We want to build a motorised rehabilitation platform for physiotherapy clinics. A patient stands or sits on a round deck, which carries them round in a small orbit and tilts as it goes, to train balance and loosen joints. It needs handrails, a touchscreen, exercise cords and an overhead harness support for people who can't hold themselves up. The therapist wants to see the load on the deck and the pull on two of the cords. We'd make about 150 a year. It's a premium product, though not at any price. We're a small shop that welds and machines steel. There's no money for injection tools, and final assembly is done with hand tools.

The deck should be at least 800 mm across and take 200 kg anywhere a person can stand. It should run both ways at up to about 20 turns a minute. The therapist sets the size of the motion while it runs, from nothing to at least 75 mm of shift and 5 degrees of tilt. The patient must stay within 20 degrees of facing forward. The therapist also needs to work one foot about a fifth harder than the other. The harness carries 85 kg, seated or standing, and its support moves up by at least 150 mm by hand.

It has to fit 1.4 x 2.0 m of floor under a 2.7 m ceiling, weigh no more than 170 kg, and run from a 230 V socket on 500 W. The step up to get on should stay under 320 mm. Somebody will fall on one handrail, so allow 200 kg there. Somebody will also tread on the base, so allow 1,000 N. When it's empty, 400 N sideways on the top grip mustn't tip it. Patient and therapist each need an emergency stop. IEC 60601-1 applies.

**Design reasoning**

**The hard case is a heavy patient at the edge**

The standing mat reaches 424 mm from the centre, so 200 kg there gives 1,962 N x 0.424 m = 832 N m of tilting moment. It can come from any side, while the step height leaves little room below the deck.

Six electric cylinders could make the motion. They need roughly 120 mm of stroke, so they are near 290 mm long when closed, too tall for this deck. A central gimbal is lower, but its tilt drive must hold the full 832 N m. I choose a deck that slides on a shallow dome. The dome carries the weight, and one push at the centre gives shift and tilt together.

**One sphere sets shift, tilt and step**

The sphere's centre lies 850 mm below the level deck, which is 330 mm high. A ball joint 770 mm from that centre moves out by 77 mm. The deck then shifts 85 mm and tilts by asin(77/770) = 5.7 degrees. Tilted toward the patient, its low edge comes down to about 281 mm for boarding.

The dome is 3 mm stainless sheet, spun and polished. Spinning needs only a former, which suits 150 a year. Shape and welds will scatter, so the four ribs below the dome are cut 2 mm low and bedded to it in steel-filled epoxy.

**Keeping the deck seated**

The deck runs on filled PTFE shoes, set 21 degrees from the sphere's axis. With the patient at the edge, the ball joint must push back with 832 / 0.77 = 1,080 N. With only 2,178 N of patient and platform pressing down, the resultant leans 26 degrees and the deck tips. Eight disc springs on the crank pin therefore add about 2,500 N, and the lean falls to atan(1,080/4,678) = 13 degrees.

Three shoes would still fail, because the sides of their triangle lie at 11 degrees. Five put the sides at 17 degrees. Four shoes snap on levelling pads that are set and locked at assembly; the fifth is the guide.

**Facing forward, and favouring a foot**

Left alone, the deck could spin with the crank. A blade through the rear shoe runs in a straight slit, so the deck only swings: asin(75/269) = 16 degrees each way. The slit is 3.7 mm wide, under the 4 mm limit for a child's finger. It lies in an acetal liner in a disc flush with the dome. A self-locking actuator turns this disc by 15 degrees either way, which slants the path and shares the stroke unevenly between the feet. The swing then reaches 17.5 degrees.

**Two drives**

With the load centred, friction of 0.12 asks about 4,678 N / cos 21° x 0.12 x 0.075 m = 45 N m of the orbit. A patient at the edge is also lifted and lowered by 42 mm, which adds up to 83 N m. With the extra friction I estimate a 166 N m peak. The drive gives 135 N m rated and 200 peak: a 370 W motor, a 20:1 worm and a 90:26 belt.

The motor is 139 mm thick over its fins and cannot lie under a 125 mm tread, so it sits in the raised foot of the column. The belt brings the torque forward.

The offset is a slide on top of the shaft, fed through a slip ring, so it can move during the orbit. It needs 1,080 N for the patient, about 590 N for friction and 220 N for the slope, or 1.89 kN before the slide's own friction. This push acts 70 mm above the rods, on bushes 65 mm apart, which therefore bear 2 x 1,890 x 70 / 65 = 4,070 N and at 0.12 add 490 N. A Tr 16 x 4 screw at 42% efficiency turns the 2.38 kN into 3.6 N m. An 80 W gearmotor for 150 rpm would give only 3.5, so I gear it to 100 rpm, where it gives 5 N m and runs the whole offset in 12 seconds. The screw locks itself.

The slide is tipped by 3 degrees to follow the chord of the ball's arc, which keeps the springs near one length. The springs also pull the crank upward at its offset, which loads the shaft's upper 6207 bearing. One of the worst cases is a patient opposite the offset, where the push is 1,080 + 590 - 220 = 1,450 N: (1,450 x 217 + 2,500 x 77) / 47 = 10.8 kN before belt pull, against 15.3 kN static.

**Feeling the feet**

Five load cells stand between the welded carrier and the 22 mm plywood deck, at 330 mm radius. A patient at the edge puts 1,962/5 x (1 + 2 x 424/330) = 1,400 N on the nearest and pulls on the farthest. The 3 kN cells therefore work in both directions. Two in-line cells hang between column and cords, so they follow the pull.

**Harness arms decide the frame**

For a standing patient the straps run flatter, and each pulls 684 N for an 85 kg load. At 2.5 times that, an arm takes 1,665 N across its length at about 1 m. On a 30 x 5 tube this is 1,665 N m / 2.13 cm³ = 780 MPa. S355 would need about 42 x 6 tube, at 5.3 kg/m instead of 3.1. I take 42CrMo4, bent soft, welded to its plug and clamp, then quenched and tempered to 34 HRC, about 900 MPa yield.

Two gas springs balance the arms. Sprung collars lock them at five heights over 170 mm, and cam buckles shorten the straps.

The same pull bends the floor frame. With the arms raised, each long tube carries about 2.55 kN m: over 8.4 cm³ that is 304 MPa. These two tubes are 60 x 40 x 4 in S355. The cross tubes and outriggers are S235 with 2.5 mm walls.

**Rails and skins without injection tools**

A fall on one rail brings its 32 x 3 tube to an estimated 293 MPa. S355 would bear that, but not the 2.5 x 293 = 733 MPa that a 2.5 factor asks for. The rails are therefore 42CrMo4, bent soft, welded into one frame a side, quenched and tempered to 34 HRC like the arms, trued on a jig and nickel plated. Each side enters three sockets on the column, so a fall is shared. The same bending brings a socket to 733 x 1.82 cm³ / 4.50 cm³ = 296 MPa, too much for S235, so the sockets are S355.

Covers are vacuum formed ABS, which needs only single-sided tools and asks for draft: 6 degrees on the base and 4 on the column. The shoulders around the rails would be undercut on the shell's tool, so they are printed in ASA and bonded on. An 18 mm plywood board on posts carries the tread.

**Stops, cables and service**

One stop button is on the left rail and one on the column. Either opens a safety relay, which removes the inverter's torque enable and the 24 V drive supply; the brake then closes. The deck's cable passes the dome in a flexible loop.

Assembly runs upward: floor frame, shaft and orbit drive, slide, guide, dome, electrics and base cover. Then come carrier, springs and deck, and last column, rails, screen and arms. A hatch in the foot reaches the belt tensioner and lets the gearmotor out. The tail cover opens the mains side, and the column's rear panel comes off with the arms in place, once their knobs are out.

**Check against the brief**

- Deck: met, 900 mm, with an 848 mm mat.
- Motion: met, 85 mm and 5.7 degrees, both ways, adjustable while running. The speed is 118 degrees a second, 19.7 turns a minute. With 200 kg at the edge, speed and adjustment depend on the drive tests below.
- Facing forward: met, 17.5 degrees at worst.
- One foot harder: to be tested. I estimate strokes of 208 and 167 mm.
- 200 kg on the deck: it stays seated by calculation. Whether the 3 mm dome bears the shoes where they run off its ribs isn't shown; that has to be worked out, then tested at 2.5 times the load. Orbit torque is to be tested, since friction of 0.18 would take the peak past 200 N m, and the shoes' material or the gearmotor would then have to change. So are the offset drive, which at the same friction would need 3.03 kN, or 4.6 of its 5 N m, and the upper bearing, whose margin is thin and must first be worked out with the belt pull.
- Harness, 85 kg: to be tested. The arms have little in hand at 2.5 times the load, and a heavier patient may use the deck but not the harness.
- Arm height: met, 170 mm.
- Deck load and cord pull: met, with five cells and two, read on the touchscreen.
- Handrail, 200 kg: to be tested. At 2.5 times the load I estimate 733 of about 900 MPa in the rails, and 296 of 355 MPa in their sockets. That leaves out the bolt and cable holes in both, among them the stop button's 7 mm hole on top of the left middle bar, so these must be tested at the same load, with the yokes and welds behind the sockets.
- Tread, 1,000 N: to be tested.
- Floor and ceiling: met, about 1.25 x 1.74 m, and 2.4 m high with the arms raised.
- Step: met, 281 mm, with the deck parked tilted toward the entry; level, it is 330 mm.
- Mass: missed, about 195 kg. Can the buyer accept that? Saving 25 kg would mean dearer, lighter parts throughout, and feet set wider against tipping.
- Tipping: to be tested. 195 x 9.81 x 0.35 / 1.50 gives about 445 N; at 170 kg it would fall below 400 N.
- 230 V, 500 W: to be tested. With the load centred the orbit takes 45 N m x 2.06 rad/s = 93 W at the shaft, but the motor at full rating would draw more than 500 W. The 166 N m peak lies above that rating, but it is brief: over a turn, lowering a heavy patient gives back the 83 N m that lifting takes. That leaves a mean of about 166 - 83 = 83 N m, or 171 W, so the orbit can keep its speed; the draw over a turn is still to be measured.
- Emergency stops: met, one each.
- IEC 60601-1: missed at the narrowing gap between bowl and dome, and otherwise to be tested. Hands or toes could be crushed there, so the bowl needs a pressure-sensitive edge that opens the safety relay, soft enough to take up the deck's run-on, which has to be measured. The bowl's lip moves outward at up to 75 mm x 2.06 rad/s = 155 mm/s, so each tenth of a second takes about 15 mm. The edge must also clear the base cover at full offset. The model doesn't have it yet, and can't be released without it.
- Volume: the processes suit 150 a year. Final assembly with hand tools: to be tried on the first machine. An M8 screw draws down the disc springs, but bushes and clinch nuts must be pressed in beforehand. Cost: not costed, which has to be done before release.

design.py (build123d, millimetres) builds the pieces and their assembly, and ends with product, the parts list, where each made piece names the folder of its shop programs. Its other words: bodies: what moves as one, the first standing still; joins: how the copies of a body hold; joints: a tree, each at 0 in the pose drawn; after: joints that move first; holds_by: the pair that keeps a setting, or hand, or load; lifts_off: kept on by its weight, or free to be pulled out; stops: copies that meet at the end of a range; loops: pins that close a linkage; couples: gears, screws, belts and cables; springs: their two ends; cables: drawn only; order: each copy with the way it comes from, and how far; show: about six seconds of the product at work; slack: loose by nature, but captive; along: threaded on before the wire is fixed; carries: the load of its use; yearly: how many are made in a year; spec: the ratings, loads, sizes and flows of such a product; turn: leaves its place by turning; drives: what moves each axis; tools: tool points with their payload; unit: two parts of one bought reducer or screw. Part 1 of 6:

FILE: design.py
"""Imoove 600: a deck that orbits and tilts on a sphere, with its column, rails, screen and overhead arms."""

import functools
import math
from bisect import bisect
from collections import namedtuple

from build123d import *


X, Y, Z = Vector(1, 0, 0), Vector(0, 1, 0), Vector(0, 0, 1)
SIDES = (1, -1)  # right, left
LOW = (Align.CENTER, Align.CENTER, Align.MIN)
PITCH = {3: 0.5, 4: 0.7, 5: 0.8, 6: 1, 8: 1.25, 10: 1.5, 12: 1.75}
CLEAR = {3: 3.4, 4: 4.5, 5: 5.5, 6: 6.6, 8: 9, 10: 11}
LEAD_IN, RIVET_NUT_D = 0.5, 7
RIVET_NUT_L, PANEL_NUT_L, RIVET_NUT_THREAD = 11, 10, 6  # as set


def sin(a): return math.sin(math.radians(a))
def cos(a): return math.cos(math.radians(a))
def tan(a): return math.tan(math.radians(a))


# The sphere on which the platform slides
DECK_D, DECK_Z = 900, 330  # level; at full offset its low edge is at 280, for boarding, and its high edge at 370
SPHERE_Z, DOME_R, DOME_T = -520, 750, 3
DOME_HOLE_R, DOME_FLANGE_R, DOME_SCREW_R, DOME_BEND = 125, 432, 420, 8
BALL_Z, OFFSET = 250, 77  # the crank's ball and its travel, which tilts the deck 5.7 degrees
SHOES, SHOE_ANGLE = 5, 21
SHOE_WAYS = [360 * k / SHOES for k in range(SHOES)]  # from the column, toward the right
ASYMMETRY = 15

# Base cover
COVER_WALL, SKIRT_Z, COVER_Z, FOOT_Z, COVER_DRAFT, COVER_EDGE = 3.4, 25, 125, 345, 6, 16
ENTRY_Y, BACK_Y = -565, 1175
COVER_CORNER, COVER_WAIST, COVER_TAIL, CORNER_R, TAIL_R = (538, -292), (432, 320), 122, 130, 90
FOOT_AXIS_Y, FOOT_TOP_R, FOOT_SLOPE, FOOT_BLEND, FOOT_EDGE = 1150, 408, 62, 300, 28
OPENING_R, RING_R, RING_T = 434, 440, 5  # the dome lifts out through the opening
STEP_R, STEP_BACK, STEP_T, BELT_RELIEF, TAIL_STUD_Z = 444, 520, 18, (-84, 465, 152, 140, 3), 38  # relief: middle, width, length and depth
TREAD_SCREW_X, TREAD_SCREW_Y, TREAD_SCREW_SLOPE, CORNER_SCREW = 45, -480, 2.5, (472, -225)
HATCH, HATCH_T, HATCH_OPENING, HATCH_AT, HATCH_TILT = (444, 256, 0.5), 2.8, (408, 220, 40), (0, 642, 234), 44
HATCH_DEEP, HATCH_CORNER_T, HATCH_SCREW_X, HATCH_SCREW_SLOPES = 70, 2.95, 204, (19, 60)  # the formed sheet stays thickest at its corners
SPINE_OPENING, VENT_D, VENT_PITCH, VENT_ROWS = (220, 130, 8), 8, 18, (262, 280, 298)

# Floor frame
TUBE, FRAME_Z = (60, 40, 2.5), 62
LONG_WALL, LONG_CORNER = 4, 1.5  # the long tubes carry the column; hot-finished to EN 10210, whose corners of 1.5 walls let the other tubes butt closely
FRAME_MID = FRAME_Z - TUBE[1] / 2
LONG_X, LONG_Y, BACK_FOOT_Y = 110, (-515, 1080), 1045
WAIST_FOOT, WAIST_REACH = (350, 490), 365
CROSS_Y = (-190, WAIST_FOOT[1], BACK_FOOT_Y)
BRACE, BRACE_POST, BRACE_REACH, WAIST_POST_X, SIDE_REST = (30, 40, 2), 220, 235, 290, (455, 19)
SIDE_OUTRIGGER, ENTRY_OUTRIGGER, FOOT_R = (SHOE_WAYS[1], 472), (SHOE_WAYS[2], 530), 452  # direction and reach
BUSH_D, POST_D, MOTOR_POST_D, POST_H = 20, 16, 20, 47
BED_W, BED_Y, BED_T = 240, (-155, 300), 6
BED_Z, DOME_FLANGE_Z = FRAME_Z + BED_T, FRAME_Z + POST_H + DOME_T
GUARD_T, GUARD_SCREW_Y, GUARD_VENTS = 2, (-460, 60, 380, 740), (0, 1110, 18, 6, 50, 7)  # vents: middle, pitch, count, length and width
RIB_T, RIB_R, BEDDING = 6, (205, 250, 390), 2
COLUMN_PLATE, SPINE_FLANGE, FLANGE_Y, FLANGE_BOLTS = (250, 138, 12), (210, 122, 10), 898, (170, 47)
COLUMN_WINDOW = (120, 90, 15)  # lightens the plate between the long tubes

# Orbit drive
BELT_PITCH, BELT_W, BELT_BACK, BELT_Z, BIG_TEETH, SMALL_TEETH, WORM_RATIO = 8, 30, 2.6, 72, 90, 26, 20
BIG_R, SMALL_R = (teeth * BELT_PITCH / math.tau - 0.7 for teeth in (BIG_TEETH, SMALL_TEETH))
BELT_SPAN, BELT_SKEW = 723.4, 10  # for a belt of 1920
DRIVE_X, DRIVE_Y = -BELT_SPAN * sin(BELT_SKEW), BELT_SPAN * cos(BELT_SKEW)
MOTOR_PLATE_T, REDUCER_PCD, REDUCER_SPIGOT, REDUCER_H, WORM_OFFSET = 6, 75, 60, 73, 40
MOTOR_POSTS, MOTOR_REST, MOTOR_PLATE_Y, MOTOR_SHIFT = [(-LONG_X, 650), (LONG_X, 650)], (-LONG_X, 804), (-86, 108), 6
JACK_AT, JACK, JACK_SCREW_L = (-LONG_X, 594), (20, 60), 50
REDUCER_Z = FRAME_Z + POST_H + MOTOR_PLATE_T
MAIN_BEARING, BEARING_Z, SPACER_H = (35, 72, 17), 24, 30  # 6207
HOUSING_TOP = BEARING_Z + 2 * MAIN_BEARING[2] + SPACER_H
HOUSING_D, HOUSING_LIP, HOUSING_NECK, HOUSING_FLANGE, HOUSING_PCD, CAP_PCD, CAP_T = 90, 64, 100, (134, 10), 115, 86, 4
SHAFT_END_Z, HUB_TOP, SLIP_D, SLIP_H, SHAFT_FLANGE, SHAFT_PILOT, SHAFT_PCD = 13, 118, 42, 20, (82, 12), (30, 6), 62
PULLEY_WASHER, PULLEY_FLANGE = (28, 3), (4, 1.5)
TOOTH_GAP, TOOTH_TIP = 5.3, 1  # grooves to ISO 13050 H8M, 3.65 deep: width and tip radius
KEY, KEY_Z, KEY_TURNS = (10, 8, 28), 103, (0, 180)  # DIN 6885 A
INDEX_R, TAB_R, STAY_R, STAY_T = 85, 60, 135, 3

# Slide
# It is tipped about the ball by half the deck's tilt, so that it runs along the chord of the ball's arc and the disc springs keep their force; its heights are those before tipping
SLIDE_SLOPE = 3
SLIDE = Pos(0, 0, BALL_Z) * Rot(0, SLIDE_SLOPE, 0) * Pos(0, 0, -BALL_Z)
SLIDE_WAY, SLIDE_UP = Plane(SLIDE).x_dir, Plane(SLIDE).z_dir
BAR_Z, BAR_T, BAR_W, DOWEL_L = HUB_TOP + SLIP_H + SHAFT_FLANGE[1], 10, 164, 26
SHAFT_X, SHAFT_Z = (BALL_Z - BAR_Z) * tan(SLIDE_SLOPE), BALL_Z - (BALL_Z - BAR_Z) / cos(SLIDE_SLOPE)  # where the shaft's axis meets the bar
BAR_TOP = BAR_Z + BAR_T
AXIS_H, BLOCK_W, BLOCK_H, MOTOR_BLOCK_T, END_BLOCK_T, BLOCK_SCREW = 20, 124, 38, 32, 20, (10, 23)
SCREW_Z = BAR_TOP + AXIS_H
CARRIAGE, OVERRUN = (90, BLOCK_W, 36), 2
MOTOR_BLOCK_X, END_BLOCK_X = -CARRIAGE[0] / 2 - OVERRUN, CARRIAGE[0] / 2 + OFFSET + OVERRUN
GEARMOTOR_X = MOTOR_BLOCK_X - MOTOR_BLOCK_T
ROD_D, ROD_Y, ROD_SEAT, ROD_BUSH = 20, 42, 14, (23, 25)
ROD_L = END_BLOCK_X - MOTOR_BLOCK_X + 2 * ROD_SEAT - 2
SCREW_D, SCREW_LEAD, NUT_D, NUT_FLANGE, NUT_SCREW_Y, NUT_POCKET = 16, 4, 26, (50, 28, 10), 19, (52, 30, 16)  # Tr 16 x 4
THRUST_BEARING, TAIL_BEARING = (12, 28, 8), (10, 26, 8)  # 7001, 6000
GEARMOTOR_SCREWS, GEARBOX_L = (52, 24), 40
PIN_D, PIN_FLANGE, PIN_PILOT, PIN_PCD, PIN_SHOULDER = 25, (72, 8), (24, 2), 56, (30, 26)
PIN_Z = SCREW_Z + CARRIAGE[2] / 2
SENSOR_Y, SCALE_SCREWS, LIMIT_SCREWS, LIMIT_REACH = 72, (-18, 96), 14, 5
LIMIT_X = (-LIMIT_REACH, OFFSET + LIMIT_REACH)  # Hall switches, which only the carriage's magnet trips

# Guide, along the sphere's radius through the shoe on the column's side
GUIDE = Pos(0, 0, SPHERE_Z) * Rot(-SHOE_ANGLE, 0, 0)
DISC_D, DISC_AT, DISC_GAP, GROOVE_W, GROOVE_AT, UNDERCUT = 196, 726, 1, 12, 730, (2, 3)
SLIT_W, SLIT_AT, LINER_L, LINER_PLAY, LINER_SUNK, LINER_PEG = 3.7, 731.5, 195, 0.1, 0.3, -45  # the slit is under the 4 mm of IEC 60601-1 for a child's finger
BLADE_T, BLADE_L, BLADE_IN, BLADE_OUT, BLADE_ROOT, BLADE_LEAD = 3.5, 24, 10, 3, 1, 1
GUIDE_PIN_D, PIN_BUSH, PIN_NECK = 16, (18, 25), (9, 6, 29)  # neck: diameter, width and depth in the leg
SPINDLE_D, SPINDLE_FLANGE, SPINDLE_PCD, SPINDLE_PILOT = 25, (66, 8), 48, (20, 2)
STAND_AT, STAND_T, CHEEK_X, CHEEK_Y = 686, 10, (-55, 25), (216, 280)  # both cheeks stand inside the belt, which slips over the stand
GUIDE_BUSH_D, GUIDE_BUSH_AT, GUIDE_BUSH_FLANGE, GUIDE_BUSH_PCD = 38, 674, (70, 8), 56
ROD_PIN, CASE_PIN, ACTUATOR_AT, EYE_PIN_L = (-16, 62), (174, 62), 702, 12

# Platform
BOARD_T, BOARD_R, MAT_T, MAT_R, EDGE_H = 22, 439, 1, 424, 31
BOARD_Z = DECK_Z - MAT_T - BOARD_T
BOWL_WALL, BOWL_FLOOR_Z, BOWL_LIP_Z, BOWL_R, BOWL_TOP_Z, BOWL_DRAFT, BOWL_SCREWS = 3, 152, 168, 535, 326, 3, 8  # its floor is trimmed off
BOWL_PLAY = 0.4  # at each screw the bowl's band flexes across this on to the board, and is drawn round
EDGE_GRIP = 0.5
WIPER_W = 5
BALL_BEARING, BALL_D, BALL_W, BALL_BUSH_L = (30, 47, 18), 40.7, 22, 20  # GE 30
HUB_PLATE, HUB_Z, SOCKET_D, SOCKET_PILOT, SOCKET_LIP, SOCKET_PCD, SOCKET_CAP_T = (200, 8), 236, 90, 56, 42, 70, 3
SPOKE, SPOKE_R, LEG_D, LEG_L = (40, 30, 2), (55, 360), 30, 28
PAD, PAD_BALL, PAD_STUD = (60, 4, 14), (15, 10), (12, 24, 54)  # diameter, rim and height; ball and its height; thread, from and to
SHOE, SHOE_WALL, SHOE_BARB, SHOE_VENT, SHOE_EDGE = (66, 6), 6, 0.35, 6, 1  # diameter, and thickness under the pad
GUIDED_SHOE, SHOE_SEAT, SHOE_PLAY = (50, 14), 4.5, 0.5
ROCKER, ROCKER_SEAT, ROCKER_R, ROCKER_H = (30, 17, 5.3), (44, 19, 7), 22, 10  # DIN 6319 C and G
GUIDED_H = ROCKER_H + GUIDED_SHOE[1]
SPOKE_Z = HUB_Z + HUB_PLATE[1]
SPOKE_TOP = SPOKE_Z + SPOKE[1]
LEG_TOP = (SPOKE_Z - SPHERE_Z) / cos(SHOE_ANGLE)
CELL_R, CELL_D, CELL_H = 330, 40, BOARD_Z - SPOKE_TOP
RETAINER, THRUST_COLLAR, NEEDLE_BEARING = (32, 5), [(35, 0, 4), (42, 4, 7)], (25, 42, 6)
DISC_SPRING, DISC_SPRINGS, SPRING_FREE, SPRING_FITTED = (56, 28.5, 1.5), 8, 27.6, 18.5  # DIN 2093 C 56: 2,400 to 2,500 N at every offset
HOLD_DOWN_D, HOLD_DOWN_T, BALL_LIFT = 40, 8, 2  # the offset itself raises the ball by up to 1.1
SPRING_Z = BALL_Z + BALL_W / 2 + THRUST_COLLAR[-1][2] + NEEDLE_BEARING[2]
PIN_TOP = SPRING_Z + SPRING_FITTED
SHELF, SHELF_R, LOOP_WAY, LOOP_R, LOOP_HOLE, LOOP_CLAMP = (-35, 58, 3), 135, 36, 205, 14, (0, 50, 17)

# Column: its own X runs up along it, Y to the left and Z forward from the seam between shell and rear panel
LEAN, SEAM_Y = 3, 870
UP, FRONT = Vector(0, sin(LEAN), cos(LEAN)), Vector(0, -cos(LEAN), sin(LEAN))
COLUMN = Plane((0, SEAM_Y, FOOT_Z + 0.5), x_dir=UP, z_dir=FRONT)
SHELL_WALL, SHELL_DRAFT, PANEL_FROM, SEAM_GAP = 3, 4, 5, 0.5
TRIM_W, TRIM_WEB, TRIM_LIP, TRIM_PLAY, TRIM_TOP = 14, 2, 1.2, 0.3, 1700  # the H profile in the column's seams
# height, half width, depth and fullness of the front shell, depth and fullness of the rear panel
COLUMN_ROWS = [(-40, 143, 78, 2.7, 92, 4.5), (300, 136, 116, 3, 92, 4.5), (600, 134, 142, 3.3, 92, 4.5), (850, 136, 160, 3.3, 95, 4.5),
               (1050, 138, 168, 3.2, 110, 4.5), (1280, 145, 150, 2.9, 128, 4.5), (1420, 152, 130, 2.8, 132, 4.5), (1560, 164, 110, 2.6, 128, 4.5),
               (1640, 181, 96, 2.4, 106, 3.3), (1732, 203, 76, 2.2, 76, 2.3)]
COLUMN_H, CROWN_EDGE, ROW_STEP, ROW_POINTS = COLUMN_ROWS[-1][0], 14, 15, 29
# the vertebra-like swellings of the shell: height, half height, half width and rise
SWELLINGS = [(500, 52, 85, 18), (725, 56, 105, 24), (1040, 66, 120, 30), (1335, 75, 175, 32), (1555, 70, 125, 11), (1660, 44, 135, 11)]
SPINE, SPINE_BACK, SPINE_TOP = (120, 80, 3), 8, 1665
SPINE_Z = FRAME_Z + COLUMN_PLATE[2] + SPINE_FLANGE[2]
SPINE_MID = SPINE_BACK + SPINE[1] / 2
SPINE_FROM = (SPINE_Z - COLUMN.origin.Z + SPINE_MID * sin(LEAN)) / cos(LEAN)
GUSSET, GUSSET_Y, YOKE, TOP_YOKE_W = (42, 120, 5), (877, 924), (150, 96, 10), 224
EARTH_BOSS_H, FRAME_EARTH, SPINE_EARTH = 12, (122, 1069), (70, 68)  # the frame's lies under the tail cover, and the spine's above the base cover
SHELL_SCREWS, SHELL_WASHER, PANEL_SCREWS, STUD_D = (SWELLINGS[2][0], 70), (20, 5.3, 1.5), (130, 1420), 12
ANCHOR_X, ANCHOR_AT, ANCHOR_REACH, ANCHOR_D = 54, 998, 176, 20
CELL_LEAD_AT, CELL_LEAD_HOLE, GLAND_AT, GLAND_HOLE = (965, 13), 8, (SWELLINGS[3][0], 18), 12.5  # height and turn on the shell
STOP_AT, RESET_AT, BUTTON_HOLE = (790, 72), (710, 72), 22.5  # on the rear panel's left flank
FLANK_SCREWS, FLANK_TURN = (385, 750, 1080), 70

# Handrails, right side
RAIL_D, RAIL_WALL, GRIP_D, RAIL_SWEEP, RAIL_BEND = 32, 3, 42, 600, 100
RAIL_SPLAY, RAIL_FALL = 38, 19
RAIL_WAY = Vector(sin(RAIL_SPLAY) * cos(RAIL_FALL), -cos(RAIL_SPLAY) * cos(RAIL_FALL), -sin(RAIL_FALL))
RAIL_ROOTS = [Vector(182, 815, 1811), Vector(159, 786, 1525), Vector(140, 792, 1240)]  # the cones' wide ends
RAIL_KNEES = [root + RAIL_WAY * run for root, run in zip(RAIL_ROOTS, (692, 660, 645))]
RAIL_ENDS = [Vector(606, -180, 1475), Vector(578, -205, 1208), Vector(556, -205, 945)]
RAIL_ELBOW, RAIL_MEETS, RAIL_NOTCH = Vector(566, -168, 1172), 135, 9  # where the lower loop turns in and meets the middle bar
CONE_L, CONE_D, CONE_TIP_D, CONE_BORE = 205, 112, 42, RAIL_D - 0.7
COLLAR, COLLAR_WALL, GLUE_LINE = [(57, 0), (61, -28), (59, -65), (47, -115), (24, -165)], 3, 0.1
RAIL_SOCKET, RAIL_SOCKET_FLOOR, RAIL_PLAY, RAIL_HOLE = (42, 8, 83), 22, 0.5, RAIL_D + 4  # tube, wall and length
RAIL_SEAT, RAIL_BOLT_AT, RAIL_PLUG_L, RAIL_PLUG_RIM, SADDLE_WASHER = 27, 46, 35, 3, (20, 3)
STOP_BOX, STOP_BOX_ROOM, STOP_BOX_WALL, STOP_BOX_SPAN, STOP_BOX_SLIT, STOP_SADDLE_T = (46, 60, 65), (38, 36), 3, 48, 1, 5
STOP_ON_RAIL, LEAD_OFFSET, LEAD_EXIT = (8, 0.04), 8, 6  # the patient's stop, and its lead's way through plug and socket

# Overhead arms
ARM_D, ARM_WALL, ARM_BEND, ARM_X, ARM_BACK, ARM_Z, ARM_TRAVEL = 30, 5, 90, 120, 28, 2216, 170
ARM_TIP = Vector(392, 50, 2205)
SLEEVE_D, SLEEVE_L, PLUG_L, PLUG_RIM = 50, 200, 30, 4
CROSSBAR_D, CROSSBAR_L, CROSSBAR_AT, CROSSBAR_AHEAD, CROSSBAR_CAP = 28, 344, 1765, 32, (31, 14, 4)  # cap: diameter, depth and floor
CLAMP, CLAMP_AHEAD = (45, 82, 38), 16
SLEEVE_BORE = ARM_D - 0.7
ARM_SOCKET, ARM_SOCKET_AT, SADDLES_AT, LUG_T = (38, 3.6, 332), 1385, (1600, 1655), 8
ARM_BUSH, ARM_BUSH_FLANGE, ARM_FOOT_RIM, ARM_FOOT_FLAT = (34, 26), (42, 2), (30.3, 10), (7, 12)  # flat: from the axis, and width
GAS_CASE, GAS_ROD_D, GAS_STROKE, GAS_FITTED, GAS_THREAD, SPRING_LUG = (18, 240), 8, 200, 260, 10, (20, 4, 60)  # two gas springs carry the arms' weight
# each knob draws a sprung collar back along a stud in its arm's foot; let go, the collar drops into one of five seats along a slot of the socket
KNOB_AT, ARM_STEPS, LOCK_STUD, LOCK_D, LOCK_SEAT, LOCK_PULL, KNOB_SLOT = 1410, 4, (10, 120), 16, 16.5, 6, 18
LOCK_SPRING, LOCK_SPRING_FREE, LOCK_SPRING_FITTED = (12.5, 1, 8), 40, 26  # diameter, wire and coils
KNOB, KNOB_LAP = [(24, 0, 20), (40, 20, 33)], 18
ARM_LIFT = ARM_TRAVEL + (LOCK_SEAT - LOCK_STUD[0]) / 2

# Screen
SCREEN, SCREEN_R, SCREEN_NOD, SCREEN_AT, DISPLAY = (270, 212, 36), 26, 17, SWELLINGS[3][0], (198, 150)
SCREEN_WALL, SCREEN_SEAM, SCREEN_SCREWS, PANEL_PC = 3, 20, (240, 180), (222, 172, 30)
STALK, STALK_REACH, STALK_END, LINK, LUG_H, WASHER_T, STOP_D = 20, 200, 12, (50, 26, 4), 24, 1.6, 22
SWING = round(math.degrees(math.acos((2 * STALK_END + STOP_D) / LINK[0])))
VESA, VESA_PLATE = 75, (95, 3)  # VESA 75, M4
SCREEN_SOCKET, SCREEN_SOCKET_THREAD, SCREEN_PLUG = (65, 0), (-13, -5), (15, 25, 28)  # M12 x 1; the plug's diameter, height to its elbow and outlet

# Electrics
TRAY_T, TRAY_BEND, TRAY_W, TRAY_Y, TRAY_LIP, TRAY_UPSTAND = 1.5, 2, 200, (985, 1158), 60, 66
TRAY_NOTCH = (30, 16)  # lets the upstand lie close behind the cover's openings, which keeps fingers out
TRAY_L, TRAY_H = TRAY_Y[1] - TRAY_Y[0], FOOT_Z - COVER_WALL - FRAME_Z
TRAY_SCREW_X, LIP_SCREW, DIN_Z, DIN_SCREW_X, EARTH_AT, TRAY_PORTS = 50, (70, 14), 170, 80, [(75, 22), (75, 44), (75, 66)], [(-60, 55), (20, 55)]
INLET_X, SWITCH_X, INLET_Z, INLET_CUT, SWITCH_CUT, INLET_SCREWS, PORT_D = -28, 32, 36, (28.4, 32.4), (19.2, 13), 40, 32
CONTROLLER, CONTROLLER_AT, AMPLIFIER, AMPLIFIER_AT, PCB_T, PCB_EDGE, PILLAR_H = (170, 100), 230, (110, 60), 835, 1.6, 5, 8
PCB_ROWS = 50  # between the rows of screws, which suits the side of the spine
# the boards' keyed sockets, in their own coordinates
CONTROLLER_SOCKETS = {"actuator": (-62, 24), "deck bus": (-62, 12), "index": (-62, 0), "slip ring": (-62, -12), "brake": (-62, -24), "encoder": (-62, -35),
                      "power": (-35, -42), "inverter": (62, 18), "column bus": (62, -6), "screen": (62, 6)}
CELL_SOCKETS, BUS_SOCKET = [(18 * k, -24) for k in range(-2, 3)], (0, 24)

# Straps, harness, cords and seat
STRAP_W, STRAP_T, TAB_L, BUNGEE, BUNGEE_L = 38, 2, 116, (16, 42), 250
STITCH_L, STITCH_GAP, LOOP_TAPER, STRAP_TAIL = 60, 0.1, 15, 80
DELTA, DELTA_WIRE, DELTA_R, BUCKLE_L = (32, STRAP_W + 2), 5, 8, 30  # the rings' height and straight bar
EYE_R, EYE_WIRE, EYE_H, HOOK_R, HOOK_WIRE, HOOK_L = 14, 8, 18.5, 12, 6, 26
SWIVEL_R, SWIVEL_WIRE, SWIVEL_H, CARABINER_R, CARABINER_WIRE, CARABINER_L = 16.5, 9, 26, 18, 8, 50
CARABINER_AT, HARNESS, HARNESS_Y, BELT_AT, LEG_LOOP = Vector(0, -226, 1230), (350, 240), -96, 930, (160, 105)
STANDING_RISE = 600  # of the harness, for a standing patient
CORD_D, FERRULE_D, HAND = 7, 11, Vector(170, 262, 1150)  # where the user holds a measured cord
CORD_HOOK_R, CORD_HOOK_WIRE, CORD_HOOK_L, CORD_CELL, CELL_EYE_R, CELL_EYE_WIRE = 10, 5, 25, (16, 40), 8, 4
SEAT, SEAT_Y = (350, 350, 380), -88


# ---------------------------------------------------------------- shared features

def col(high, right=0, ahead=0):
    """A point of the column, in the product."""
    return COLUMN.origin + UP * high + X * right + FRONT * ahead


def sided(v, side):
    return Vector(v.X * side, v.Y, v.Z)


def stand(at, way, across=None):
    """The place of a piece whose own z points along way."""
    way = Vector(way).normalized()
    across = Vector(across) if across is not None else (X if abs(way.X) < 0.9 else Y)
    return Plane(at, x_dir=across - way * across.dot(way), z_dir=way).location


def spot(place, *point):
    return (place * Pos(*point)).position


def circle_of(r, count, start=0):
    return [(r * cos(start + 360 * k / count), r * sin(start + 360 * k / count)) for k in range(count)]


def corners(w, h):
    return [(a * w / 2, b * h / 2) for a in SIDES for b in SIDES]


def turned(*profile):
    """The solid that an outline of (radius, z) gives about Z."""
    with BuildPart() as p:
        with BuildSketch(Plane.XZ):
            with BuildLine():
                Polyline(*profile, close=True)
            make_face()
        revolve(axis=Axis.Z)
    return p.part


def ring(outer, inner, high, z=0):
    return turned((inner / 2, z), (outer / 2, z), (outer / 2, z + high), (inner / 2, z + high))


def centre_line(points, radii):
    """Straights between the points, with a bend of the given radius at each corner."""
    edges, start = [], points[0]
    for before, corner, after, r in zip(points, points[1:], points[2:], radii):
        u, v = (corner - before).normalized(), (after - corner).normalized()
        half = u.get_angle(v) / 2
        a, b = corner - u * r * tan(half), corner + v * r * tan(half)
        edges += [Edge.make_line(start, a), Edge.make_three_point_arc(a, corner + (v - u).normalized() * r * (1 / cos(half) - 1), b)]
        start = b
    return Wire([*edges, Edge.make_line(start, points[-1])])


def bent_tube(points, radii, d, wall=None):
    with BuildPart() as p:
        with BuildSketch(Plane(points[0], z_dir=points[1] - points[0])):
            Circle(d / 2)
            if wall:
                Circle(d / 2 - wall, mode=Mode.SUBTRACT)
        sweep(path=centre_line(points, radii))
    return p.part


def left_hand(part):
    with BuildPart() as p:
        add(part)
        mirror(about=Plane.YZ, mode=Mode.REPLACE)
    return p.part


def dome_z(r, radius=DOME_R):
    return SPHERE_Z + math.sqrt(radius ** 2 - r ** 2)


def outward(way):
    return Vector(sin(way), cos(way), 0)


def radial(way):
    """The sphere's radius through a shoe."""
    return outward(way) * sin(SHOE_ANGLE) + Z * cos(SHOE_ANGLE)


def stepped(*steps, bore=0):
    """The outline of a turned piece from (diameter, from, to), with a lead-in on every outer corner and on the bore."""
    c, points = LEAD_IN, []
    for k, (d, a, b) in enumerate(steps):
        r = d / 2
        points += [(r - c, a), (r, a + c)] if k == 0 or steps[k - 1][0] < d else [(r, a)]
        points += [(r, b - c), (r - c, b)] if k == len(steps) - 1 or steps[k + 1][0] < d else [(r, b)]
    a, b, r = steps[0][1], steps[-1][2], bore / 2
    return [(r, a + c), (r + c, a), *points, (r + c, b), (r, b - c)] if bore else [(0, a), *points, (0, b)]


# kind: drill, ream or tap (through), blind (tapped), flat (a flat floor), pilot (with the drill's point); sink: a countersink's diameter
Bore = namedtuple("Bore", "at way d deep kind sink", defaults=("drill", 0))


def down(points, z, d, deep, kind="drill", sink=0):
    return [Bore(Vector(x, y, z), -Z, d, deep, kind, sink) for x, y in points]


def drill(bores):
    """Cuts the holes into the piece that is being built."""
    tools = []
    for b in bores:
        r = b.d / 2
        mouth = [(0, 0), (b.sink / 2, 0), (r, b.sink / 2 - r)] if b.sink else [(0, 0), (r, 0)]
        floor = [(r, b.deep), (0, b.deep + r * tan(31) * (b.kind == "pilot"))]
        if b.kind == "blind":
            core, end = (b.d - PITCH[b.d]) / 2, b.deep + 3 * PITCH[b.d]
            floor = [(r, b.deep), (core, b.deep), (core, end), (0, end + core * tan(31))]
        tools.append(stand(b.at, b.way) * turned(*mouth, *floor))
    if tools:
        add(tools, mode=Mode.SUBTRACT)


def plate(outline, t, bores=()):
    with BuildPart() as p:
        extrude(outline, t, dir=Z)
        drill(bores)
    return p.part


def rounded(w, h, r):
    with BuildSketch() as s:
        RectangleRounded(w, h, r)
    return s.sketch


def annulus(outer, inner):
    with BuildSketch() as s:
        Circle(outer / 2)
        if inner:
            Circle(inner / 2, mode=Mode.SUBTRACT)
    return s.sketch


# A length of stock along Z; its first end may be mitred (about Y) or bevelled (about X); corner: a box's outer radius, in walls
Cut = namedtuple("Cut", "kind sizes length bores mitre bevel corner", defaults=((), 0, 0, 2))


def sawn(cut):
    with BuildPart() as p:
        with BuildSketch(Plane.XY.offset(-60)):
            if cut.kind == "box":
                w, h, wall = cut.sizes
                RectangleRounded(w, h, cut.corner * wall)
                RectangleRounded(w - 2 * wall, h - 2 * wall, (cut.corner - 1) * wall, mode=Mode.SUBTRACT)
            elif cut.kind == "rect":
                Rectangle(*cut.sizes)
            else:
                Circle(cut.sizes[0] / 2)
                if cut.kind == "tube":
                    Circle(cut.sizes[0] / 2 - cut.sizes[1], mode=Mode.SUBTRACT)
        extrude(amount=cut.length + 60)
        split(bisect_by=Plane((0, 0, 0), z_dir=(-tan(cut.mitre), -tan(cut.bevel), 1)))
        drill(cut.bores)
    return p.part


# ---------------------------------------------------------------- the skin

def cover_plan(z, inset):
    """The shield-shaped outline of the base at a height."""
    (cx, cy), (wx, wy) = COVER_CORNER, COVER_WAIST
    with BuildSketch(Plane.XY.offset(z)) as s:
        with BuildLine():
            ThreePointArc((-cx, cy), (0, ENTRY_Y), (cx, cy))
            for side in SIDES:
                ThreePointArc((side * cx, cy), (side * wx, wy), (side * COVER_TAIL, BACK_Y))
            Line((COVER_TAIL, BACK_Y), (-COVER_TAIL, BACK_Y))
        make_face()
        fillet(s.vertices().group_by(Axis.Y)[0], CORNER_R)
        fillet(s.vertices().group_by(Axis.Y)[-1], TAIL_R)
        if shift := inset / cos(COVER_DRAFT) + (z - SKIRT_Z) * tan(COVER_DRAFT):
            offset(amount=-shift)
    return s.sketch


def foot_body(inset):
    """The tread, and the foot that sweeps up from it to the column."""
    low, top, far = COVER_Z - inset, FOOT_Z - inset, 1900
    brow = FOOT_TOP_R - inset * tan(FOOT_SLOPE / 2)
    toe = brow + (top - low) / tan(FOOT_SLOPE)
    with BuildPart() as p:
        with BuildSketch(Plane.YZ.shift_origin((0, FOOT_AXIS_Y, 0))) as s:
            Polygon((0, -50), (far, -50), (far, low), (toe, low), (brow, top), (0, top), align=None)
            fillet(s.vertices().sort_by_distance((toe, low, 0))[0], FOOT_BLEND + inset)
            fillet(s.vertices().sort_by_distance((brow, top, 0))[0], FOOT_EDGE - inset)
        revolve(axis=Axis((0, FOOT_AXIS_Y, 0), Z))
    return p.part


def on_foot(x, slope):
    """A screw's seat where the foot's sweep has this slope."""
    r = FOOT_TOP_R + (FOOT_Z - COVER_Z) / tan(FOOT_SLOPE) + FOOT_BLEND * (tan(FOOT_SLOPE / 2) - sin(slope))
    out = Vector(x, -math.sqrt(r ** 2 - x ** 2), 0)
    return stand(Y * FOOT_AXIS_Y + out + Z * (COVER_Z + FOOT_BLEND * (1 - cos(slope))), out / r * sin(slope) + Z * cos(slope))


def seat_hole(seat, d, deep, sink=0, above=0):
    """The hole for a screw on its seat."""
    return Bore(spot(seat, 0, 0, above), -Plane(seat).z_dir, d, deep + above, "drill", sink)


@functools.cache
def cover_body(inset=0, bottom=SKIRT_Z):
    with BuildPart() as p:
        loft([cover_plan(bottom, inset), cover_plan(FOOT_Z + 10, inset)], ruled=True)
        add(foot_body(inset), mode=Mode.INTERSECT)
        walls = [f for f in p.faces() if f.bounding_box().min.Z < bottom + 1]
        fillet([e for f in walls for e in f.edges() if e.bounding_box().min.Z > COVER_Z - inset - 1], COVER_EDGE - inset)
    return p.part


def column_row(x):
    """The column's sizes at a height, on smooth curves through its rows."""
    rows = COLUMN_ROWS
    k = min(max(bisect([r[0] for r in rows], x) - 1, 0), len(rows) - 2)
    a, b, c, d = rows[max(k - 1, 0)], rows[k], rows[k + 1], rows[min(k + 2, len(rows) - 1)]
    h = c[0] - b[0]
    t = (x - b[0]) / h
    return [(1 + 2 * t) * (1 - t) ** 2 * b[i] + t * t * (3 - 2 * t) * c[i]
            + h * t * (1 - t) * ((1 - t) * (c[i] - a[i]) / (c[0] - a[0]) - t * (d[i] - b[i]) / (d[0] - b[0])) for i in range(1, 6)]


def column_skin(x, turn, side):
    """A point of the front shell (side 1) or the rear panel (-1); turn runs from -90 at the right seam to 90 at the left."""
    half, *rest = column_row(x)
    deep, full = rest[:2] if side > 0 else rest[2:]
    r = (abs(sin(turn)) ** full + abs(cos(turn)) ** full) ** (-1 / full)
    y, z = (half - tan(SHELL_DRAFT) * deep * r * cos(turn)) * r * sin(turn), deep * r * cos(turn)
    rise = sum(h * max(0, 1 - ((x - at) / a) ** 2 - (math.radians(turn) * half / b) ** 2) ** 2 for at, a, b, h in SWELLINGS if side > 0)
    return Vector(x, y + rise * sin(turn) / 2, side * (z + rise * cos(turn)))


def column_normal(x, turn, side):
    along, across = column_skin(x + 0.1, turn, side) - column_skin(x - 0.1, turn, side), column_skin(x, turn + 0.1, side) - column_skin(x, turn - 0.1, side)
    return along.cross(across).normalized() * side


@functools.cache
def column_body(side, wall=0, past=0):
    """One half of the column, or the room inside it, running so far past the seam."""
    first = COLUMN_ROWS[0][0]
    count = round((COLUMN_H - first) / (ROW_STEP if side > 0 else 3 * ROW_STEP))
    outlines = []
    for x in (first + (COLUMN_H - first) * k / count for k in range(count + 1)):
        points = []
        for turn in (-102 + 204 * k / (ROW_POINTS - 1) for k in range(ROW_POINTS)):
            n = column_normal(x + wall * column_normal(x, turn, side).X, turn, side)
            points.append(column_skin(x + wall * n.X, turn, side) - n * wall)
        outlines.append(Wire([Edge.make_spline(points, parameters=list(range(ROW_POINTS))), Edge.make_line(points[-1], points[0])]))
    with BuildPart() as p:
        add(Solid.make_loft(outlines))
        split(bisect_by=Plane((COLUMN_H - 2 - wall, 0, 0), z_dir=(cos(LEAN), 0, side * sin(LEAN))), keep=Keep.BOTTOM)
        fillet(p.faces().sort_by(Axis.X)[-1].edges().sort_by(SortBy.LENGTH)[-1], CROWN_EDGE - wall)
        split(bisect_by=Plane((0, 0, -side * past), z_dir=Z * side))
    return p.part


TREAD_SEATS = [seat for side in SIDES for seat in (Pos(side * TREAD_SCREW_X, TREAD_SCREW_Y, COVER_Z), Pos(side * CORNER_SCREW[0], CORNER_SCREW[1], COVER_Z),
                                                   on_foot(side * TREAD_SCREW_X, TREAD_SCREW_SLOPE))]
HATCH_PLACE = Pos(*HATCH_AT) * Rot(HATCH_TILT, 0, 0)
HATCH_SEATS = [on_foot(side * HATCH_SCREW_X, slope) for side in SIDES for slope in HATCH_SCREW_SLOPES]
TAIL_Y = TRAY_Y[0] + TRAY_LIP / 2  # the tail comes off to reach the electrics; the seam lies on the tray's lip
LIP_SCREWS = [(side * LIP_SCREW[0], TAIL_Y + row * LIP_SCREW[1]) for row in (-1, 1) for side in SIDES]
BACK_WALL = Vector(0, cos(COVER_DRAFT), sin(COVER_DRAFT))
BACK_HOLES = [(INLET_X, FRAME_Z + INLET_Z, 46), (SWITCH_X, FRAME_Z + INLET_Z, 32), *((VENT_PITCH * (k - 2.5), z, VENT_D) for k in range(6) for z in VENT_ROWS)]
TAIL_STUD_AT = Vector(0, BACK_FOOT_Y + TUBE[0] / 2, TAIL_STUD_Z)
TAIL_REACH = (Vector(0, BACK_Y, SKIRT_Z) - TAIL_STUD_AT).dot(BACK_WALL)
COVER_BORES = [*(seat_hole(seat, 5, 6, above=1) for seat in TREAD_SEATS), *down(LIP_SCREWS[:2], FOOT_Z + 1, 7, 7), *(seat_hole(seat, RIVET_NUT_D, 6, RIVET_NUT_D + 3, 1) for seat in HATCH_SEATS)]
TAIL_BORES = [*down(LIP_SCREWS[2:], FOOT_Z + 1, 7, 7), Bore(TAIL_STUD_AT + BACK_WALL * (TAIL_REACH + 1), -BACK_WALL, 7, 7),
              *(Bore(Vector(x, BACK_Y - (z - SKIRT_Z) * tan(COVER_DRAFT), z) + BACK_WALL, -BACK_WALL, d, 7) for x, z, d in BACK_HOLES)]


def cover_shell(end):
    with BuildPart() as p:
        add(cover_body())
        add(cover_body(COVER_WALL, SKIRT_Z - 15), mode=Mode.SUBTRACT)
        split(bisect_by=Plane((0, TAIL_Y + end * SEAM_GAP, 0), z_dir=Y * end))
    return p.part


def make_tail_cover():
    with BuildPart() as p:
        add(cover_shell(1))
        drill(TAIL_BORES)
    return p.part


RING_Z = COVER_Z - COVER_WALL - RING_T


def make_dome_ring():
    """Rubber, tucked under the cover's edge; it hides the dome's screws, and pulls out by hand."""
    return plate(annulus(2 * RING_R, 2 * math.sqrt(DOME_R ** 2 - (RING_Z - SPHERE_Z) ** 2)), RING_T)


def make_base_cover():
    with BuildPart() as p:
        add(cover_shell(-1))
        with BuildSketch():
            Circle(OPENING_R)
            with Locations((0, FLANGE_Y)):
                RectangleRounded(*SPINE_OPENING)
        extrude(amount=FOOT_Z + 1, mode=Mode.SUBTRACT)
        extrude(HATCH_PLACE * rounded(*HATCH_OPENING), HATCH_DEEP, both=True, mode=Mode.SUBTRACT)
        drill(COVER_BORES)
    return p.part


HATCH_BORES = [seat_hole(HATCH_PLACE.inverse() * seat, 6, 1, above=HATCH_T + 1) for seat in HATCH_SEATS]


def make_drive_hatch():
    """Through it the belt is tensioned, and the orbit's gearmotor comes out."""
    with BuildPart() as p:
        extrude(rounded(*HATCH), HATCH_DEEP, both=True)
        add(HATCH_PLACE.inverse() * foot_body(-HATCH_T), mode=Mode.INTERSECT)
        add(HATCH_PLACE.inverse() * foot_body(0), mode=Mode.SUBTRACT)
        drill(HATCH_BORES)
    return p.part


def rail_foot(root):
    """Where a bar's axis meets its yoke."""
    return root - RAIL_WAY * (((root - COLUMN.origin).dot(FRONT) + SPINE_BACK - YOKE[2]) / RAIL_WAY.dot(FRONT))


def in_column(way):
    return Vector(way.dot(UP), -way.X, way.dot(FRONT))


def crest(high, side):
    """A screw's seat on the middle line of shell or panel: the point and the way out, in the product."""
    at, n = column_skin(high, 0, side), column_normal(high, 0, side)
    return COLUMN.from_local_coords(at), UP * n.X + FRONT * n.Z


def through_skin(high, turn, side, d):
    n = column_normal(high, turn, side)
    return Bore(column_skin(high, turn, side) + n * 2, -n, d, 9)


CELL_LEADS = [(CELL_LEAD_AT[0], -side * CELL_LEAD_AT[1]) for side in SIDES]
SHELL_BORES = [*(Bore(COLUMN.to_local_coords(sided(root, side)), -in_column(sided(RAIL_WAY, side)), RAIL_HOLE, 110) for root in RAIL_ROOTS for side in SIDES),
               *down([(SCREEN_AT, 0)], STALK_REACH, 30, 50), *down([(ANCHOR_AT, side * ANCHOR_X) for side in SIDES], 200, ANCHOR_D + 3, 55),
               through_skin(*GLAND_AT, 1, GLAND_HOLE), *(through_skin(*at, 1, CELL_LEAD_HOLE) for at in CELL_LEADS), *(through_skin(high, 0, 1, 6) for high in SHELL_SCREWS)]
PANEL_BORES = [*(Bore(Vector(COLUMN_H, side * ARM_X, -ARM_BACK), -X, ARM_D + 3, 16) for side in SIDES),
               *(through_skin(*at, -1, BUTTON_HOLE) for at in (STOP_AT, RESET_AT)),
               *(through_skin(high, 0, -1, 6) for high in PANEL_SCREWS), *(through_skin(high, side * FLANK_TURN, -1, 6) for high in FLANK_SCREWS for side in SIDES)]
KNOB_SLOTS = [(KNOB_AT + ARM_LIFT / 2, side * ARM_X) for side in SIDES]


def column_half(side, start, bores):
    with BuildPart() as p:
        add(column_body(side, 0, -TRIM_WEB / 2))
        add(column_body(side, SHELL_WALL, 8), mode=Mode.SUBTRACT)
        split(bisect_by=Plane.YZ.offset(start))
        drill(bores)
    return p.part


def make_front_shell():
    return column_half(1, 0, SHELL_BORES)


def make_rear_panel():
    """Its crown is notched for the arms, so that it comes off with them in place."""
    with BuildPart() as p:
        add(column_half(-1, PANEL_FROM, PANEL_BORES))
        with Locations(*((COLUMN_H, side * ARM_X, 0) for side in SIDES)):
            Box(20, ARM_D + 3, 2 * ARM_BACK, mode=Mode.SUBTRACT)
        with BuildSketch():
            with Locations(KNOB_SLOTS):
                SlotCenterToCenter(ARM_LIFT, KNOB_SLOT)
        extrude(amount=-140, mode=Mode.SUBTRACT)
    return p.part


def on_panel(high, turn):
    return COLUMN.location * stand(column_skin(high, turn, -1), column_normal(high, turn, -1))


def on_shell(high, turn):
    return COLUMN.location * stand(column_skin(high, turn, 1), column_normal(high, turn, 1), Y)


def make_seam_trim():
    """Takes the edges of shell and panel, and keeps them in line."""
    web, wing, outer, inner = TRIM_WEB / 2, TRIM_W / 2, TRIM_PLAY, -SHELL_WALL - TRIM_PLAY
    half = [(outer + TRIM_LIP, wing), (outer, wing), (outer, web), (inner, web), (inner, wing), (inner - TRIM_LIP, wing)]
    section = [(y - abs(z) * tan(SHELL_DRAFT), z) for y, z in (*half, *((y, -z) for y, z in half[::-1]))]
    count = round((TRIM_TOP - PANEL_FROM) / (2 * ROW_STEP))
    heights = [PANEL_FROM + (TRIM_TOP - PANEL_FROM) * k / count for k in range(count + 1)]
    with BuildPart() as p:
        add(Solid.make_loft([Wire.make_polygon([(x, column_row(x)[0] + y, z) for y, z in section]) for x in heights], ruled=True))
    return p.part


@functools.cache
def collar(level):
    """The white shoulder from which a cone grows; it would be undercut on the shell's tool, so it is bonded on"""
    inner = [(r - COLLAR_WALL, min(z, -COLLAR_WALL)) for r, z in COLLAR]
    here = stand(RAIL_ROOTS[level], RAIL_WAY, Z.cross(RAIL_WAY)).inverse() * COLUMN.location
    with BuildPart() as p:
        with BuildSketch(Plane.XZ):
            with BuildLine():
                Spline(*COLLAR)
                Spline(*inner)
                Line(COLLAR[-1], inner[-1])
                Polyline(COLLAR[0], (RAIL_HOLE / 2, 0), (RAIL_HOLE / 2, -COLLAR_WALL), inner[0])
            make_face()
        revolve(axis=Axis.Z)
        split(bisect_by=Plane(here).offset(TRIM_W / 2 + 0.5))
        add(here * column_body(1, -GLUE_LINE, 8), mode=Mode.SUBTRACT)
    return p.part


def make_top_collar_right(): return collar(0)
def make_top_collar_left(): return left_hand(collar(0))
def make_middle_collar_right(): return collar(1)
def make_middle_collar_left(): return left_hand(collar(1))
def make_low_collar_right(): return collar(2)
def make_low_collar_left(): return left_hand(collar(2))


DOME_POSTS = [(side * x, y) for side in SIDES for x, y in (tuple(outward(SIDE_OUTRIGGER[0]) * DOME_SCREW_R)[:2], tuple(outward(ENTRY_OUTRIGGER[0]) * DOME_SCREW_R)[:2],
                                                          (LONG_X, math.sqrt(DOME_SCREW_R ** 2 - LONG_X ** 2)))]
LOOP_AT = outward(LOOP_WAY) * LOOP_R + Z * dome_z(LOOP_R)
LOOP_UP = (LOOP_AT - Z * SPHERE_Z).normalized()
DOME_BORES = [*down(DOME_POSTS, DOME_FLANGE_Z, 7, DOME_T), Bore(LOOP_AT + LOOP_UP, -LOOP_UP, LOOP_HOLE, DOME_T + 2)]


def dome_line(under):
    """The dome's profile so far under its face: the hole's edge, the two ends of the bend, and the flange's rim."""
    centre_z, reach = DOME_FLANGE_Z + DOME_BEND, DOME_R + DOME_BEND
    centre_r, f = math.sqrt(reach ** 2 - (centre_z - SPHERE_Z) ** 2), (DOME_R - under) / reach
    return [(DOME_HOLE_R, dome_z(DOME_HOLE_R, DOME_R - under)), (centre_r * f, SPHERE_Z + (centre_z - SPHERE_Z) * f), (centre_r, DOME_FLANGE_Z - under), (DOME_FLANGE_R, DOME_FLANGE_Z - under)]


def make_dome():
    with BuildPart() as p:
        with BuildSketch(Plane.XZ):
            with BuildLine():
                for under in (0, DOME_T):
                    a, b, c, d = dome_line(under)
                    RadiusArc(a, b, DOME_R - under)
                    RadiusArc(b, c, -DOME_BEND - under)
                    Line(c, d)
                for end in (0, -1):
                    Line(dome_line(0)[end], dome_line(DOME_T)[end])
            make_face()
        revolve(axis=Axis.Z)
        with Locations(GUIDE):
            Cylinder(DISC_D / 2 + DISC_GAP, DOME_R + 10, align=LOW, mode=Mode.SUBTRACT)
        drill(DOME_BORES)
    return p.part


def bowl_section(inset=0, past=0):
    """Half of the bowl as if it were solid: a zone of a sphere, and the band that fits round the deck board."""
    band_r, top = BOARD_R + BOWL_WALL + BOWL_PLAY, BOWL_TOP_Z + past + inset
    knee = (band_r - 6 * tan(BOWL_DRAFT), BOARD_Z - 6)
    centre_z = knee[1] + math.sqrt(BOWL_R ** 2 - knee[0] ** 2)
    floor = (math.sqrt(BOWL_R ** 2 - (centre_z - BOWL_FLOOR_Z) ** 2), BOWL_FLOOR_Z)
    with BuildSketch(Plane.XZ) as s:
        with BuildLine():
            RadiusArc(knee, floor, BOWL_R)
            Polyline(floor, (-20, BOWL_FLOOR_Z), (-20, top), (band_r + (top - BOARD_Z) * tan(BOWL_DRAFT), top), knee)
        make_face()
        fillet([v for v in s.vertices() if v.X > 0 and v.Y < top], 12)
        if inset:
            offset(amount=-inset)
        split(bisect_by=Plane.YZ)
    return s.sketch_local


BOWL_SCREW_Z = BOARD_Z + BOARD_T / 2
BOWL_SCREW_R = BOARD_R + BOWL_WALL + BOWL_PLAY + BOARD_T / 2 * tan(BOWL_DRAFT)
BOWL_SCREW_WAYS = [outward(360 * (k + 0.5) / BOWL_SCREWS) for k in range(BOWL_SCREWS)]
BOWL_BORES = [Bore(way * (BOWL_SCREW_R + 0.2) + Z * BOWL_SCREW_Z, -way, 3.4, 5, "drill", 6.6) for way in BOWL_SCREW_WAYS]


def make_bowl():
    with BuildPart() as p:
        with BuildSketch(Plane.XZ):
            add(bowl_section())
            add(bowl_section(BOWL_WALL, 10), mode=Mode.SUBTRACT)
            Rectangle(DECK_D, 2 * BOWL_LIP_Z, mode=Mode.SUBTRACT)
        revolve(axis=Axis.Z)
        drill(BOWL_BORES)
    return p.part


def make_bowl_wiper():
    """Felt under the bowl's lip, which sweeps the dome ahead of the shoes"""
    outer = split(bowl_section(), Plane.XZ.offset(-BOWL_LIP_Z)).bounding_box().max.X
    inner = outer - WIPER_W
    return turned((inner, BOWL_LIP_Z), (inner, dome_z(inner)), (outer, dome_z(outer)), (outer, BOWL_LIP_Z))


# ---------------------------------------------------------------- floor frame

FRAME_SIDE = LONG_X + TUBE[0] / 2


def bush_hole(along):
    return [Bore(Vector(0, TUBE[1] / 2, along), -Y, BUSH_D + 0.2, TUBE[1])]


def rivet_hole(along, wall=TUBE[2]):
    return Bore(Vector(0, TUBE[1] / 2, along), -Y, RIVET_NUT_D, wall, "drill", RIVET_NUT_D + 1)

def outrigger(way, reach):
    start = FRAME_SIDE / sin(way)
    return Cut("box", TUBE, reach - start, bush_hole(FOOT_R - start), mitre=90 - way)


def post(d, high, thread, mitre=0):
    return Cut("round", (d,), high, down([(0, 0)], high, thread, max(15, 2 * thread + 3), "blind"), mitre)


LONG_TUBE = Cut("box", (*TUBE[:2], LONG_WALL), LONG_Y[1] - LONG_Y[0], [*bush_hole(BACK_FOOT_Y - LONG_Y[0]), *(rivet_hole(y - LONG_Y[0], LONG_WALL) for y in GUARD_SCREW_Y)], corner=LONG_CORNER)
CROSS_L = 2 * LONG_X - TUBE[0]
CROSS_TUBE = Cut("box", TUBE, CROSS_L, [rivet_hole(CROSS_L / 2 + side * TRAY_SCREW_X) for side in SIDES])
STEP_Z = COVER_Z - COVER_WALL - STEP_T
DOME_POST, MOTOR_POST, COVER_POST = post(POST_D, POST_H, 6), post(MOTOR_POST_D, POST_H, 8), post(POST_D, STEP_Z - FRAME_Z, 5)
TAIL_STUD = post(STUD_D, round(TAIL_REACH - COVER_WALL - 0.04, 1), 5, COVER_DRAFT)
FOOT_BUSH = Cut("round", (BUSH_D,), TUBE[1], down([(0, 0)], TUBE[1], 12, TUBE[1], "tap"))
WAIST_OUTRIGGER = Cut("box", TUBE, WAIST_REACH - FRAME_SIDE, bush_hole(WAIST_FOOT[0] - FRAME_SIDE))
CORNER_BRACE = Cut("box", BRACE, BRACE_REACH - TUBE[0] / 2)
EARTH_BOSS = Cut("round", (STUD_D,), EARTH_BOSS_H, down([(0, 0)], EARTH_BOSS_H, 5, EARTH_BOSS_H, "tap"))
JACK_POST = Cut("rect", (JACK[0], JACK[0]), JACK[1], [Bore(Vector(0, -JACK[0] / 2, POST_H + MOTOR_PLATE_T / 2), Y, 8, JACK[0], "tap")])


def make_long_tube(): return sawn(LONG_TUBE)
def make_cross_tube(): return sawn(CROSS_TUBE)
def make_side_outrigger(): return sawn(outrigger(*SIDE_OUTRIGGER))
def make_entry_outrigger(): return sawn(outrigger(*ENTRY_OUTRIGGER))
def make_waist_outrigger(): return sawn(WAIST_OUTRIGGER)
def make_corner_brace(): return sawn(CORNER_BRACE)
def make_jack_post(): return sawn(JACK_POST)
def make_dome_post(): return sawn(DOME_POST)
def make_motor_post(): return sawn(MOTOR_POST)
def make_cover_post(): return sawn(COVER_POST)
def make_tail_stud(): return sawn(TAIL_STUD)
def make_foot_bush(): return sawn(FOOT_BUSH)
def make_earth_boss(): return sawn(EARTH_BOSS)


SIDE_FOOT, ENTRY_FOOT = (outward(way) * FOOT_R for way, _ in (SIDE_OUTRIGGER, ENTRY_OUTRIGGER))
BRACE_WAY = outward(ENTRY_OUTRIGGER[0] - 90)


def paired(*points):
    """Points of the plan on the right, and then their like on the left."""
    return [(side * x, y) for side in SIDES for x, y, *_ in map(tuple, points)]


COVER_POSTS = [*paired((LONG_X, -492), outward(ENTRY_OUTRIGGER[0]) * 505, ENTRY_FOOT + BRACE_WAY * BRACE_POST, (WAIST_POST_X, WAIST_FOOT[1])), (0, WAIST_FOOT[1])]
SIDE_RESTS = paired(outward(SIDE_OUTRIGGER[0]) * SIDE_REST[0] + outward(SIDE_OUTRIGGER[0] - 90) * SIDE_REST[1])  # where the board is too narrow for a screw
STEP_BORES = [*down(COVER_POSTS, STEP_T, 6, STEP_T, "drill", 11.5), *(seat_hole(Pos(0, 0, -STEP_Z) * seat, 3, STEP_T + COVER_WALL + 1) for seat in TREAD_SEATS)]


def step_outline():
    with BuildSketch() as s:
        add(Pos(0, 0, -COVER_Z) * cover_plan(COVER_Z, COVER_EDGE))
        split(bisect_by=Plane.XZ.offset(-STEP_BACK))
        Circle(STEP_R, mode=Mode.SUBTRACT)
    return s.sketch


def make_step_board():
    """Lies under the cover's whole tread, all round the dome."""
    x, y, w, h, deep = BELT_RELIEF
    with BuildPart() as p:
        extrude(step_outline(), STEP_T, dir=Z)
        with Locations((x, y)):
            Box(w, h, deep, align=LOW, mode=Mode.SUBTRACT)
        drill(STEP_BORES)
    return p.part


FEET = paired(SIDE_FOOT, ENTRY_FOOT, (LONG_X, BACK_FOOT_Y), WAIST_FOOT)
GUARD_SCREWS = [(side * LONG_X, y) for side in SIDES for y in GUARD_SCREW_Y]


def make_floor_guard():
    """Keeps fingers from the belt, and lets cooling air in."""
    x, y, pitch, count, *slot = GUARD_VENTS
    with BuildSketch() as s:
        add(Pos(0, 0, -SKIRT_Z) * cover_plan(SKIRT_Z, COVER_WALL + 2))
        Circle(HOUSING_D / 2 + 1, mode=Mode.SUBTRACT)
        with Locations((x, y)), GridLocations(pitch, 0, count, 1):
            SlotOverall(*slot, rotation=90, mode=Mode.SUBTRACT)
    return plate(s.sketch, GUARD_T, [*down(FEET, GUARD_T, 30, GUARD_T), *down(GUARD_SCREWS, GUARD_T, CLEAR[5], GUARD_T)])


HOUSING_SCREWS, CAP_SCREWS = circle_of(HOUSING_PCD / 2, 6), circle_of(CAP_PCD / 2, 4, 45)
BED_BORES = down(HOUSING_SCREWS, BED_T, 6, BED_T, "tap")
